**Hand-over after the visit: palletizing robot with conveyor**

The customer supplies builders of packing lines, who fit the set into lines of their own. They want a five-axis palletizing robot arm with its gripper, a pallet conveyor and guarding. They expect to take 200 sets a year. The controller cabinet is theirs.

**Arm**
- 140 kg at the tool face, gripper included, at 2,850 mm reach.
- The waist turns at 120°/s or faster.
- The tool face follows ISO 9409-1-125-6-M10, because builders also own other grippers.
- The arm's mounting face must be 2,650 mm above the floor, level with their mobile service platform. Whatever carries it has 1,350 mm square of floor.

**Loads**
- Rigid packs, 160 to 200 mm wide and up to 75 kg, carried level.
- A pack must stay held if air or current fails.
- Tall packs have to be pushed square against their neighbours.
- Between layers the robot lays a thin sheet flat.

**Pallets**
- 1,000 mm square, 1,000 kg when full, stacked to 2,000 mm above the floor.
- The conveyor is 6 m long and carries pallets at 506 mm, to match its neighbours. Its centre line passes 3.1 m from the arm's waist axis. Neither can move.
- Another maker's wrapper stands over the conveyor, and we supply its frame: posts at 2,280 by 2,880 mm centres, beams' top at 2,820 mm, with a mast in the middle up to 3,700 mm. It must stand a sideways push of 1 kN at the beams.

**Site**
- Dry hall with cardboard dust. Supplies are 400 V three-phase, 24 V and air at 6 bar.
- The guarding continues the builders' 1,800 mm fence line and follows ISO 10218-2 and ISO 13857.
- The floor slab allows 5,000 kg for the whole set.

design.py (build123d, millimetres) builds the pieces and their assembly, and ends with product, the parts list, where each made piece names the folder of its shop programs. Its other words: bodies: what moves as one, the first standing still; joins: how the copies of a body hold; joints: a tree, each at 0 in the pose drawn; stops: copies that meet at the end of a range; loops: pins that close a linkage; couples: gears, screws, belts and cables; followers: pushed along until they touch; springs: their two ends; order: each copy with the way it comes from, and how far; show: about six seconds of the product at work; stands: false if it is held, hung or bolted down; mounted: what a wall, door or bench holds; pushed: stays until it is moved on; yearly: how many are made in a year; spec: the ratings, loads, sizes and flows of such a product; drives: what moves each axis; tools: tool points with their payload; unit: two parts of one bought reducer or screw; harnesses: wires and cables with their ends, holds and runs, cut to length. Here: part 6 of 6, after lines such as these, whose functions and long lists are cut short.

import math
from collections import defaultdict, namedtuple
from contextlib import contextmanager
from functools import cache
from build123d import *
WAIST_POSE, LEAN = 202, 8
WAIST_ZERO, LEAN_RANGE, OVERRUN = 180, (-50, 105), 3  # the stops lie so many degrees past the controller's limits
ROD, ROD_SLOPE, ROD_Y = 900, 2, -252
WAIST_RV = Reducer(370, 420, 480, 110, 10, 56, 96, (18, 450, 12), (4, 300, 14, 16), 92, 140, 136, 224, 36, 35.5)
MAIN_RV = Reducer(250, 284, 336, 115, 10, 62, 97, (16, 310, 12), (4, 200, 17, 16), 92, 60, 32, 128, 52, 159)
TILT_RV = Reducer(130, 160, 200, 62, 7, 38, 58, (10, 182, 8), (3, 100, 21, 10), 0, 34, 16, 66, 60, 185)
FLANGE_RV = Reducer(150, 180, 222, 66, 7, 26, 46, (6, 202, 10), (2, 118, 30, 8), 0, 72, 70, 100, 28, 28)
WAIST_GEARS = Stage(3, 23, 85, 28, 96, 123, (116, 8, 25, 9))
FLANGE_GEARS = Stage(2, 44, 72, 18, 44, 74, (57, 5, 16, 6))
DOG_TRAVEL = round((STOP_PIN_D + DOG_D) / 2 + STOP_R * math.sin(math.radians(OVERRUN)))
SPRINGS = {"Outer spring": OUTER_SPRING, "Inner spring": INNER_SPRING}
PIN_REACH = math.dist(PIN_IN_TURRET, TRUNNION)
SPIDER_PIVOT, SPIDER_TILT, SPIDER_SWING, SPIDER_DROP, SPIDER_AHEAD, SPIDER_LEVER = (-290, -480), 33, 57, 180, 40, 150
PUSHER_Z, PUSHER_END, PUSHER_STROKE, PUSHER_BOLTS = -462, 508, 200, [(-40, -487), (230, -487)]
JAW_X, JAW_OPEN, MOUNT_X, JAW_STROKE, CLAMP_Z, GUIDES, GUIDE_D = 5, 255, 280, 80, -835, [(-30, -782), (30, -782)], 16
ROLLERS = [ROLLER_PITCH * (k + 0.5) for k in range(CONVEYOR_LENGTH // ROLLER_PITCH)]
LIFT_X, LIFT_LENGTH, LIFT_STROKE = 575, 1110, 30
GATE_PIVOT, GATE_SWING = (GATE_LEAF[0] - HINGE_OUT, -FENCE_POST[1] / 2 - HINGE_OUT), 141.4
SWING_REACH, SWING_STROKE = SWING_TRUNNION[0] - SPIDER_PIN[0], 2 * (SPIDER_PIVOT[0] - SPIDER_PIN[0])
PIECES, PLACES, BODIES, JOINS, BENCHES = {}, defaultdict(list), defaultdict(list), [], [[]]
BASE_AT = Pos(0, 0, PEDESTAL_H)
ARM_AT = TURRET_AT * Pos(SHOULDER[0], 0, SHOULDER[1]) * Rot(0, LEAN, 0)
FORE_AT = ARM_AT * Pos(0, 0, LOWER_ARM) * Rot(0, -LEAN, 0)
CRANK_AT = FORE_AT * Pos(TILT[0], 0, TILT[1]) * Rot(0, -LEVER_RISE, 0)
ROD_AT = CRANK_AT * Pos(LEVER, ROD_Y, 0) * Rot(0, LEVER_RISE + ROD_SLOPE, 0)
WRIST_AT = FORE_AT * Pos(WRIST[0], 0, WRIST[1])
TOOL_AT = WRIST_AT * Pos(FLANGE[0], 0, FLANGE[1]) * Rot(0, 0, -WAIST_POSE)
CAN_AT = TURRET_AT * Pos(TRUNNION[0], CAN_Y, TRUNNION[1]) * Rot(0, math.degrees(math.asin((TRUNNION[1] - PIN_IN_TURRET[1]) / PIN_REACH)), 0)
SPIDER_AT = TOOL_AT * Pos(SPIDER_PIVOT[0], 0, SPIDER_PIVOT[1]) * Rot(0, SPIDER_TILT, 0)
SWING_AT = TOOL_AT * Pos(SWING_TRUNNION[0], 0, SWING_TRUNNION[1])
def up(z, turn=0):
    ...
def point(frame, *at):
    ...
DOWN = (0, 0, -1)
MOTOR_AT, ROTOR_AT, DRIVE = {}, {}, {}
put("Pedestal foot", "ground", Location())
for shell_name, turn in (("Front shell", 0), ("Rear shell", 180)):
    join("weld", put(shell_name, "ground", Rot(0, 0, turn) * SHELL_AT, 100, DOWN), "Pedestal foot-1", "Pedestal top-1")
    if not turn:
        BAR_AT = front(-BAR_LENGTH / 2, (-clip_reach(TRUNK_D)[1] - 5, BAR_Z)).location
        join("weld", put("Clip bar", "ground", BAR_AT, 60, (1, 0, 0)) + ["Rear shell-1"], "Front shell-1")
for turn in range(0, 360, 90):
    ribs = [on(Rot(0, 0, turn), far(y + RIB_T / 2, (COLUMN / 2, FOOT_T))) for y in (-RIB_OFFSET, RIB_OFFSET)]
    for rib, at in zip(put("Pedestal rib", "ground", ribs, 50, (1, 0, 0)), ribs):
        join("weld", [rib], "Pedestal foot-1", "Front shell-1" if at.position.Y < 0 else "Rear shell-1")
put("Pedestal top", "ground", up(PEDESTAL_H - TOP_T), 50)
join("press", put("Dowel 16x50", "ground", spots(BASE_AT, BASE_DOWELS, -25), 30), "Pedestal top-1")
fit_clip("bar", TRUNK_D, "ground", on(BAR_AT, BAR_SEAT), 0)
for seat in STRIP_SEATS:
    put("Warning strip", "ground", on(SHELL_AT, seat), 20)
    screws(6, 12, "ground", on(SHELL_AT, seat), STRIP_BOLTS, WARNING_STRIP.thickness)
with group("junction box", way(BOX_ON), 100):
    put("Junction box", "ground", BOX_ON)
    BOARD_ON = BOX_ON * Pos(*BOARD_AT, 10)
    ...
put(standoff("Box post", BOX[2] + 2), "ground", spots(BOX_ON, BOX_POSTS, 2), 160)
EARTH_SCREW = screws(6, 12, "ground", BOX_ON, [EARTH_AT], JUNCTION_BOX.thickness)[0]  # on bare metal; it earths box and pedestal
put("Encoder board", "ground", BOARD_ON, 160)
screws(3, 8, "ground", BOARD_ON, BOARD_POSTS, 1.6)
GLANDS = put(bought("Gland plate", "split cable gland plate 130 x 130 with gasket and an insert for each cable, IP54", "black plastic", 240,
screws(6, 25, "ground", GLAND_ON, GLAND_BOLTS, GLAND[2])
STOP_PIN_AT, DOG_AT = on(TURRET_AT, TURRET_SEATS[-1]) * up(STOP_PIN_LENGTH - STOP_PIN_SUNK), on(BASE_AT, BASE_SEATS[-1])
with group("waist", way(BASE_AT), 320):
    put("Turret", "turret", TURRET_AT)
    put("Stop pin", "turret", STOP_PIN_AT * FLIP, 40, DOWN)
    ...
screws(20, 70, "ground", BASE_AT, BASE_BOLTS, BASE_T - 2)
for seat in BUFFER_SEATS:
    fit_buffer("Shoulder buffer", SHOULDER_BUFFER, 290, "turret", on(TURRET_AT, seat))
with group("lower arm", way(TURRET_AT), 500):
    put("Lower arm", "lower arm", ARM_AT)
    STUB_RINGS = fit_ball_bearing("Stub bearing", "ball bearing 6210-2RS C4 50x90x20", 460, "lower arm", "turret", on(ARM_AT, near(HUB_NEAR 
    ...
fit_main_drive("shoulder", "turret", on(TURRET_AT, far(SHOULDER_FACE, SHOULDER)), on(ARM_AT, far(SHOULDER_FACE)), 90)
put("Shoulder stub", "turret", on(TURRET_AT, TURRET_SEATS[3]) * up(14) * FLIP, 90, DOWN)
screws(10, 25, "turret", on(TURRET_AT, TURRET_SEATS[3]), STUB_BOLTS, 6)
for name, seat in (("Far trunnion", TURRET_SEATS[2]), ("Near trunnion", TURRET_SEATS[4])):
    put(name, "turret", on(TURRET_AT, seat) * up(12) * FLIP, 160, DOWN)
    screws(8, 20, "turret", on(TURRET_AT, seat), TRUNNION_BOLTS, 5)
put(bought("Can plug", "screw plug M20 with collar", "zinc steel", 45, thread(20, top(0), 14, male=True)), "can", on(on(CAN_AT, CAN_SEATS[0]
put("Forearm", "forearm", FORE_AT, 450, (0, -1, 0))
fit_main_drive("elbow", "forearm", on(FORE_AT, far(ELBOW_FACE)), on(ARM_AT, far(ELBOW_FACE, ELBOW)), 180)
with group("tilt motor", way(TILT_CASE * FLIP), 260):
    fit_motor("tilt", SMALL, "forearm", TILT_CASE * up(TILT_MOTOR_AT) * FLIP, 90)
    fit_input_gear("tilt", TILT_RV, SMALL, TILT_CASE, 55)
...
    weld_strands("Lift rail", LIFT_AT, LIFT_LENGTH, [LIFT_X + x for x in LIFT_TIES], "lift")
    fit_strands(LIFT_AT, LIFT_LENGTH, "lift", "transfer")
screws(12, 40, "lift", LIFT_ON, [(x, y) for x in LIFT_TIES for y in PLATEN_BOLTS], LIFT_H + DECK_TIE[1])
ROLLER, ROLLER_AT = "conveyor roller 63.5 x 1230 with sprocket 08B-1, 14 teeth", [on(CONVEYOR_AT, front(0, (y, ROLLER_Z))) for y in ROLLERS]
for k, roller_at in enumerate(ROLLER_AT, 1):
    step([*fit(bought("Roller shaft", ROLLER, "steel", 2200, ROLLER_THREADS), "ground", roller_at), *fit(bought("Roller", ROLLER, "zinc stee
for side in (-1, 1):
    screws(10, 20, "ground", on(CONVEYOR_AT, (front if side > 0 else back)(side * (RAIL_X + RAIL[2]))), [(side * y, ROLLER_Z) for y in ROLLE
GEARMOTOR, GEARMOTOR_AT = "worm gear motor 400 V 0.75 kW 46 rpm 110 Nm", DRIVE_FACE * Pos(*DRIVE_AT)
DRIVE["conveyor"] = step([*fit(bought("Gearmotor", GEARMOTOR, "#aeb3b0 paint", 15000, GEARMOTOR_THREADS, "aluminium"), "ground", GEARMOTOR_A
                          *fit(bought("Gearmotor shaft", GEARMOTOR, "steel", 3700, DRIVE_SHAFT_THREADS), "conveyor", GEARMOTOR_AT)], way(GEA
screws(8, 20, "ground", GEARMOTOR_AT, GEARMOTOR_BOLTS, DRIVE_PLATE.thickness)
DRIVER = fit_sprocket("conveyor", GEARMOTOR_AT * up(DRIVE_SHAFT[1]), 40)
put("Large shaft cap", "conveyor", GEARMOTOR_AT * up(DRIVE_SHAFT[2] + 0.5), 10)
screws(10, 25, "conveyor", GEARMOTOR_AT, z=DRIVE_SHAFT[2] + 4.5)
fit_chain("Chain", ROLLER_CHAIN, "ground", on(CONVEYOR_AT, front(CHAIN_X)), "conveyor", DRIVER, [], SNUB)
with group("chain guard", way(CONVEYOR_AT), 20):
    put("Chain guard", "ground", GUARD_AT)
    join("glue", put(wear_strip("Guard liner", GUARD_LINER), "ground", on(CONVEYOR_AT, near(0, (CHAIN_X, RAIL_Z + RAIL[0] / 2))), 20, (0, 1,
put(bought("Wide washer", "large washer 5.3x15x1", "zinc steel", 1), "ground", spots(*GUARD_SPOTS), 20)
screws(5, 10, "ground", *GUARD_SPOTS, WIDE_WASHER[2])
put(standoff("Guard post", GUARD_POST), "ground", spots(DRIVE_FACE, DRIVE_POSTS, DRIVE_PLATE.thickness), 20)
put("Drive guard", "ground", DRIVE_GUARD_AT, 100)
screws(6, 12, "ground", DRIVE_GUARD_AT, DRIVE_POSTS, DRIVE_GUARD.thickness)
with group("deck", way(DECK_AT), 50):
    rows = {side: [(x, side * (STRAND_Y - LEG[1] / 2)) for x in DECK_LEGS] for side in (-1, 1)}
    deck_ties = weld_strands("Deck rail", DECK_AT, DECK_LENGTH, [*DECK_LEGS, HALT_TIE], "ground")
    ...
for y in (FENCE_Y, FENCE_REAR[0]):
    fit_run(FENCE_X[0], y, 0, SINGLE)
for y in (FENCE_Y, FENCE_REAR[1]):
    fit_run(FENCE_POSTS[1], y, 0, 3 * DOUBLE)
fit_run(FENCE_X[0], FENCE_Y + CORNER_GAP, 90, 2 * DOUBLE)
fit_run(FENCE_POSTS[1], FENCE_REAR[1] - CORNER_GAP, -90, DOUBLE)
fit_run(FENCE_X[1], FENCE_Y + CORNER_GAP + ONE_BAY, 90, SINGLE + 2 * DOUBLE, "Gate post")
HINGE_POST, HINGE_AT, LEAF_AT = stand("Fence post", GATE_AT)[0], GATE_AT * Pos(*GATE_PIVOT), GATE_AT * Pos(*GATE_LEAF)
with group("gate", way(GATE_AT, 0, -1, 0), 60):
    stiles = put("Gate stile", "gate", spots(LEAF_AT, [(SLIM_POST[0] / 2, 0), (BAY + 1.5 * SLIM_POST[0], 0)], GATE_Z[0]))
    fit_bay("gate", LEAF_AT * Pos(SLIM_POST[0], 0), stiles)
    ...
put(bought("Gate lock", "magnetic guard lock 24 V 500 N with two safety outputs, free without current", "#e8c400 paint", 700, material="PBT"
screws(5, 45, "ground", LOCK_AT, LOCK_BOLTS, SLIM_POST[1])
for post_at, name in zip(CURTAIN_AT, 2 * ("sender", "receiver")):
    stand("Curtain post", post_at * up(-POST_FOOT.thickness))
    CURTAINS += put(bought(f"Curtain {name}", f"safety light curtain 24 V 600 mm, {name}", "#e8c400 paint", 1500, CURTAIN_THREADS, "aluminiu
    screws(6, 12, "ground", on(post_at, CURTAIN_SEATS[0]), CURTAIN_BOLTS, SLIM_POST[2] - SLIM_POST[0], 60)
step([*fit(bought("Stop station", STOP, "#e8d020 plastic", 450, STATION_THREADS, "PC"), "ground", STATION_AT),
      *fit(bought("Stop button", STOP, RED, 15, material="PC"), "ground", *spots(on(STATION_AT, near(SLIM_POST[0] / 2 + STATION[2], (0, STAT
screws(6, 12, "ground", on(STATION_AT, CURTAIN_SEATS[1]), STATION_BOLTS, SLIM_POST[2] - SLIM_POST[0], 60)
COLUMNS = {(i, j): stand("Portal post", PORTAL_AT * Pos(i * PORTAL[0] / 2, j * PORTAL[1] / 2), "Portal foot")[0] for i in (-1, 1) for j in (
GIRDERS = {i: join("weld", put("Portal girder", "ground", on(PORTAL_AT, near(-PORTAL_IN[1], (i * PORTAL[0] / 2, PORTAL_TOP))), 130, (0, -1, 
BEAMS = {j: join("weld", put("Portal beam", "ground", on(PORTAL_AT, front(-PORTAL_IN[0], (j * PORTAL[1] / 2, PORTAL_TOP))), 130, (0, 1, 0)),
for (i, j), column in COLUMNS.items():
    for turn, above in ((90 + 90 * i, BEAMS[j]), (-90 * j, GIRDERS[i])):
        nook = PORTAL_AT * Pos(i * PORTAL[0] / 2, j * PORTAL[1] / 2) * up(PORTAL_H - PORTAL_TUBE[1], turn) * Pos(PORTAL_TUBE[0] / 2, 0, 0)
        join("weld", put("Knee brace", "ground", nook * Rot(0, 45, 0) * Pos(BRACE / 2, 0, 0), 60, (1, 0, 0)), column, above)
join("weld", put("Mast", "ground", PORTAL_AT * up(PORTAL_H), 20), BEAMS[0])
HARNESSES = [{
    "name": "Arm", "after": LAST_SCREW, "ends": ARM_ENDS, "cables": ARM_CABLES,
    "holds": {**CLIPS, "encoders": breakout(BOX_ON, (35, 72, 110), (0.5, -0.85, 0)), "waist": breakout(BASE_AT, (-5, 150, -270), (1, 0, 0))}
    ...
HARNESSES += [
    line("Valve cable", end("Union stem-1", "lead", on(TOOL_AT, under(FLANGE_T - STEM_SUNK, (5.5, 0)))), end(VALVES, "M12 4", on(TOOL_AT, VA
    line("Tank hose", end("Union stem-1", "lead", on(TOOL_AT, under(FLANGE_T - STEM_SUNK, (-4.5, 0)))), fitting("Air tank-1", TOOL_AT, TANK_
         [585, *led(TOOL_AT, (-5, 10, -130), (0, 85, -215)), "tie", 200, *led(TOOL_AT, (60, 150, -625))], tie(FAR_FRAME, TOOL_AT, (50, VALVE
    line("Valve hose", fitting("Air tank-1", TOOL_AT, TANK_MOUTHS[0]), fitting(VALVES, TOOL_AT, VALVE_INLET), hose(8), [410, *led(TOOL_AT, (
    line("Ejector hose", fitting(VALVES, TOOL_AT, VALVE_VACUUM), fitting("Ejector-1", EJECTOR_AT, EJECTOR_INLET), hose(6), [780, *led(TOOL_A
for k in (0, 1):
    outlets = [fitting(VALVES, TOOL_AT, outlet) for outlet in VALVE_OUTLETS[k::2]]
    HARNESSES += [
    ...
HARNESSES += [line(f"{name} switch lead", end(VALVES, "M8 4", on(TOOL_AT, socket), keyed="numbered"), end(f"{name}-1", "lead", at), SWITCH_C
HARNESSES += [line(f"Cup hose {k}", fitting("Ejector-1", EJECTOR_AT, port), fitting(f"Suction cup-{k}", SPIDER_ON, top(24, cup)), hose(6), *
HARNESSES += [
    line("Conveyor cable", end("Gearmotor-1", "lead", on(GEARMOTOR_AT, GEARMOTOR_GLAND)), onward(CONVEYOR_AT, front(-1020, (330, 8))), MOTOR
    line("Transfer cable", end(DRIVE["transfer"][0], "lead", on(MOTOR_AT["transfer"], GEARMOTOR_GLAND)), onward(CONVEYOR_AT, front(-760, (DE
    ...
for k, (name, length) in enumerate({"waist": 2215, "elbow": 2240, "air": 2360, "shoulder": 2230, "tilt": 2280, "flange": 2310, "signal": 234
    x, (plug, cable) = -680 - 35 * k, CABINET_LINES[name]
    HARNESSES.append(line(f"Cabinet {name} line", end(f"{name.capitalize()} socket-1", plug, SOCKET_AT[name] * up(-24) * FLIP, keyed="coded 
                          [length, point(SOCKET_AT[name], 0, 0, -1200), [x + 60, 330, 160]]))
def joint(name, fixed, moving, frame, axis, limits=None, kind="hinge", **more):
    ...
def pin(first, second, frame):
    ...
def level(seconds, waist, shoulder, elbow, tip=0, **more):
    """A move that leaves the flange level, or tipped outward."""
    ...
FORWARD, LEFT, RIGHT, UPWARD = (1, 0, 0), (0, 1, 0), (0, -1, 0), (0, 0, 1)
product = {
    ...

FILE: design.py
    "joints": [
        # The controller keeps these ranges. The waist's dog and the shoulder's buffers lie 3 degrees past them, the elbow's buffer 5 degrees past its folded end.
        joint("waist", "ground", "turret", BASE_AT, UPWARD, [WAIST_ZERO - WAIST_POSE + turn for turn in (-180, 180)]),
        joint("stop dog", "ground", "stop dog", DOG_AT, FORWARD, [-DOG_TRAVEL, DOG_TRAVEL], "slide"),
        joint("shoulder", "turret", "lower arm", ARM_AT, LEFT, [lean - LEAN for lean in LEAN_RANGE]),
        joint("elbow", "lower arm", "forearm", FORE_AT, LEFT, [-49, 63]),
        joint("tilt", "forearm", "crank", CRANK_AT, RIGHT, [-12, 120]),  # against the forearm; the flange stays level under a load, and tips by SPIDER_TILT to bring the cups flat onto a sheet
        joint("rod", "crank", "rod", ROD_AT, LEFT),
        joint("wrist", "forearm", "wrist", WRIST_AT, RIGHT),
        joint("flange", "wrist", "flange", TOOL_AT, UPWARD, [-360, 360]),
        joint("can", "turret", "can", CAN_AT, LEFT),
        joint("piston", "can", "piston", CAN_AT, FORWARD, kind="slide"),
        joint("waist input", "ground", "waist input", BASE_AT, UPWARD),
        joint("flange input", "wrist", "flange input", TOOL_AT, UPWARD),
        *[joint(f"{axis} rotor", body, f"{axis} rotor", at, UPWARD) for axis, (body, at) in ROTOR_AT.items()],
        joint("pusher", "flange", "pusher", TOOL_AT * up(PUSHER_Z), FORWARD, [-PUSHER_STROKE, 0], "slide"),
        joint("jaw", "flange", "jaw", TOOL_AT * up(CLAMP_Z), FORWARD, [-JAW_STROKE, 0], "slide"),
        joint("swing cylinder", "flange", "swing cylinder", SWING_AT, LEFT),
        joint("swing", "swing cylinder", "swing rod", SWING_AT, FORWARD, [0, round(SWING_STROKE, 1)], "slide"),
        joint("spider", "flange", "spider", SPIDER_AT, LEFT),
        joint("lift", "ground", "lift", LIFT_ON, UPWARD, [0, LIFT_STROKE], "slide"),
        joint("transfer", "lift", "transfer", MOTOR_AT["transfer"], UPWARD),
        joint("deck", "ground", "deck", MOTOR_AT["deck"], DOWN),
        *[joint(couple["follows"], fixed, couple["follows"], at, UPWARD) for fixed, at, couple in IDLERS],
        joint("gate", "ground", "gate", HINGE_AT, DOWN, [0, GATE_SWING], holds_by="hand"),
        joint("conveyor", "ground", "conveyor", GEARMOTOR_AT, UPWARD),
        *[joint(f"roller {k}", "ground", f"roller {k}", at, UPWARD) for k, at in enumerate(ROLLER_AT, 1)],
    ],
    "loops": [pin("rod", "wrist", ROD_AT * Pos(ROD, 0, 0)), pin("piston", "lower arm", CAN_AT * Pos(PIN_REACH, 0, 0)), pin("swing rod", "spider", SWING_AT * Pos(-SWING_REACH, 0, 0))],
    "stops": [
        *[{"joint": name, "at": end, "between": DRIVE[name]} for name, stroke in (("pusher", -PUSHER_STROKE), ("jaw", -JAW_STROKE), ("lift", LIFT_STROKE), ("swing", round(SWING_STROKE, 1))) for end in (0, stroke)],
        *[{"joint": "stop dog", "at": end, "between": ["Stop dog-1", "Stop block-1"]} for end in (-DOG_TRAVEL, DOG_TRAVEL)],
        {"joint": "gate", "at": 0, "between": ["Gate stile-2", "Gate post-1"]},
        {"joint": "gate", "at": GATE_SWING, "between": ["Gate stile-1", HINGE_POST]},
    ],
    "followers": [{"joint": "stop dog", "between": ["Stop dog-1", "Stop pin-1"], "pushed": True}],
    "couples": [
        {"follows": "waist input", "drive": "waist", "ratio": WAIST_RV.ratio, "between": ["Waist reducer sleeve-1", "Waist reducer crankshaft-1"], "unit": True},
        {"follows": "waist rotor", "drive": "waist input", "ratio": -WAIST_GEARS.wheel / WAIST_GEARS.pinion, "between": ["Waist pinion-1", "Waist wheel-1"]},
        {"follows": "shoulder rotor", "drive": "shoulder", "ratio": MAIN_RV.ratio, "between": ["Main reducer input gear-1", "Main reducer crankshaft-1"], "unit": True},
        {"follows": "elbow rotor", "drive": "elbow", "ratio": -MAIN_RV.ratio, "between": ["Main reducer input gear-2", "Main reducer crankshaft-4"], "unit": True},
        {"follows": "tilt rotor", "drive": "tilt", "ratio": TILT_RV.ratio, "between": ["Tilt reducer input gear-1", "Tilt reducer crankshaft-1"], "unit": True},
        {"follows": "flange input", "drive": "flange", "ratio": FLANGE_RV.ratio, "between": ["Flange reducer sleeve-1", "Flange reducer crankshaft-1"], "unit": True},
        {"follows": "flange rotor", "drive": "flange input", "ratio": FLANGE_GEARS.wheel / FLANGE_GEARS.pinion, "between": ["Flange pinion-1", "Flange wheel-1"]},
        *[{"follows": f"roller {k}", "drive": "conveyor", "between": [f"Roller-{k}", DRIVER], "belt": "Chain-1"} for k in range(1, len(ROLLERS) + 1)],
        *[couple for _, _, couple in IDLERS],
    ],
    "springs": [{"copy": f"{name}-1", "from": ["can", point(CAN_AT, coil.front, 0, 0)], "to": ["piston", point(CAN_AT, coil.rear, 0, 0)]} for name, coil in SPRINGS.items()],
    "drives": [  # the lesser of what the reducer bears and of what the motor gives through it at 85%
        # With the full payload, the balancer leaves the shoulder about 4,000 N m at most.
        *[{"joint": axis, "by": DRIVE[axis][:2], "rated": rated, "peak": peak, "speed": speed, "brake": True} for axis, rated, peak, speed in (
            ("waist", 3100, 7750, 140), ("shoulder", 4700, 12250, 115), ("elbow", 4700, 12250, 135), ("tilt", 1000, 2500, 135), ("flange", 240, 660, 420))],
        *[{"joint": name, "by": DRIVE[name], "rated": newtons, "peak": newtons, "speed": 300} for name, newtons in (("pusher", 630), ("jaw", 7000), ("swing", 2700))],  # at 6 bar
        {"joint": "lift", "by": DRIVE["lift"], "rated": 17000, "peak": 17000, "speed": 60},  # a pallet of 1,000 kg asks 10,700 N of the lift, and 70 N m of a pair of chains
        *[{"joint": name, "by": DRIVE[name], "rated": 110, "peak": 220, "speed": 276} for name in ("conveyor", "deck", "transfer")],
    ],
    "tools": [{"on": "Tool flange-1", "at": point(TOOL_AT), "payload_kg": 140}],  # the gripper's own 57 kg are part of the 140, not on top of them
    "harnesses": HARNESSES,
    "order": BENCHES[0],
    "show": [
        level(0.7, -30, -10, 20, pusher=-PUSHER_STROKE, swing=140), level(1, -120, 45, 30, flange=180), {"move": {"jaw": -JAW_STROKE}, "seconds": 0.3},
        level(1.3, 30, 15, 35, flange=-30), level(0.8, 30, 78, 30), {"move": {"jaw": 0}, "seconds": 0.3},
        level(0.7, 30, 45, 40, SPIDER_TILT, pusher=0, swing=0, flange=WAIST_POSE - 180), level(0.7, 30, 71, 25, SPIDER_TILT),
        level(0.7, 30, 45, 40, SPIDER_TILT, lift=LIFT_STROKE), level(1, 0, 0, 0, flange=0, deck=270, transfer=270),
        {"move": {"lift": 0}, "seconds": 0.5}, {"move": {"conveyor": 270}, "seconds": 1}],
    "stands": False,
    "mounted": ANCHORED,  # the floor anchors belong to the building, and aren't drawn
    "spec": {"grams": 4350000},
}
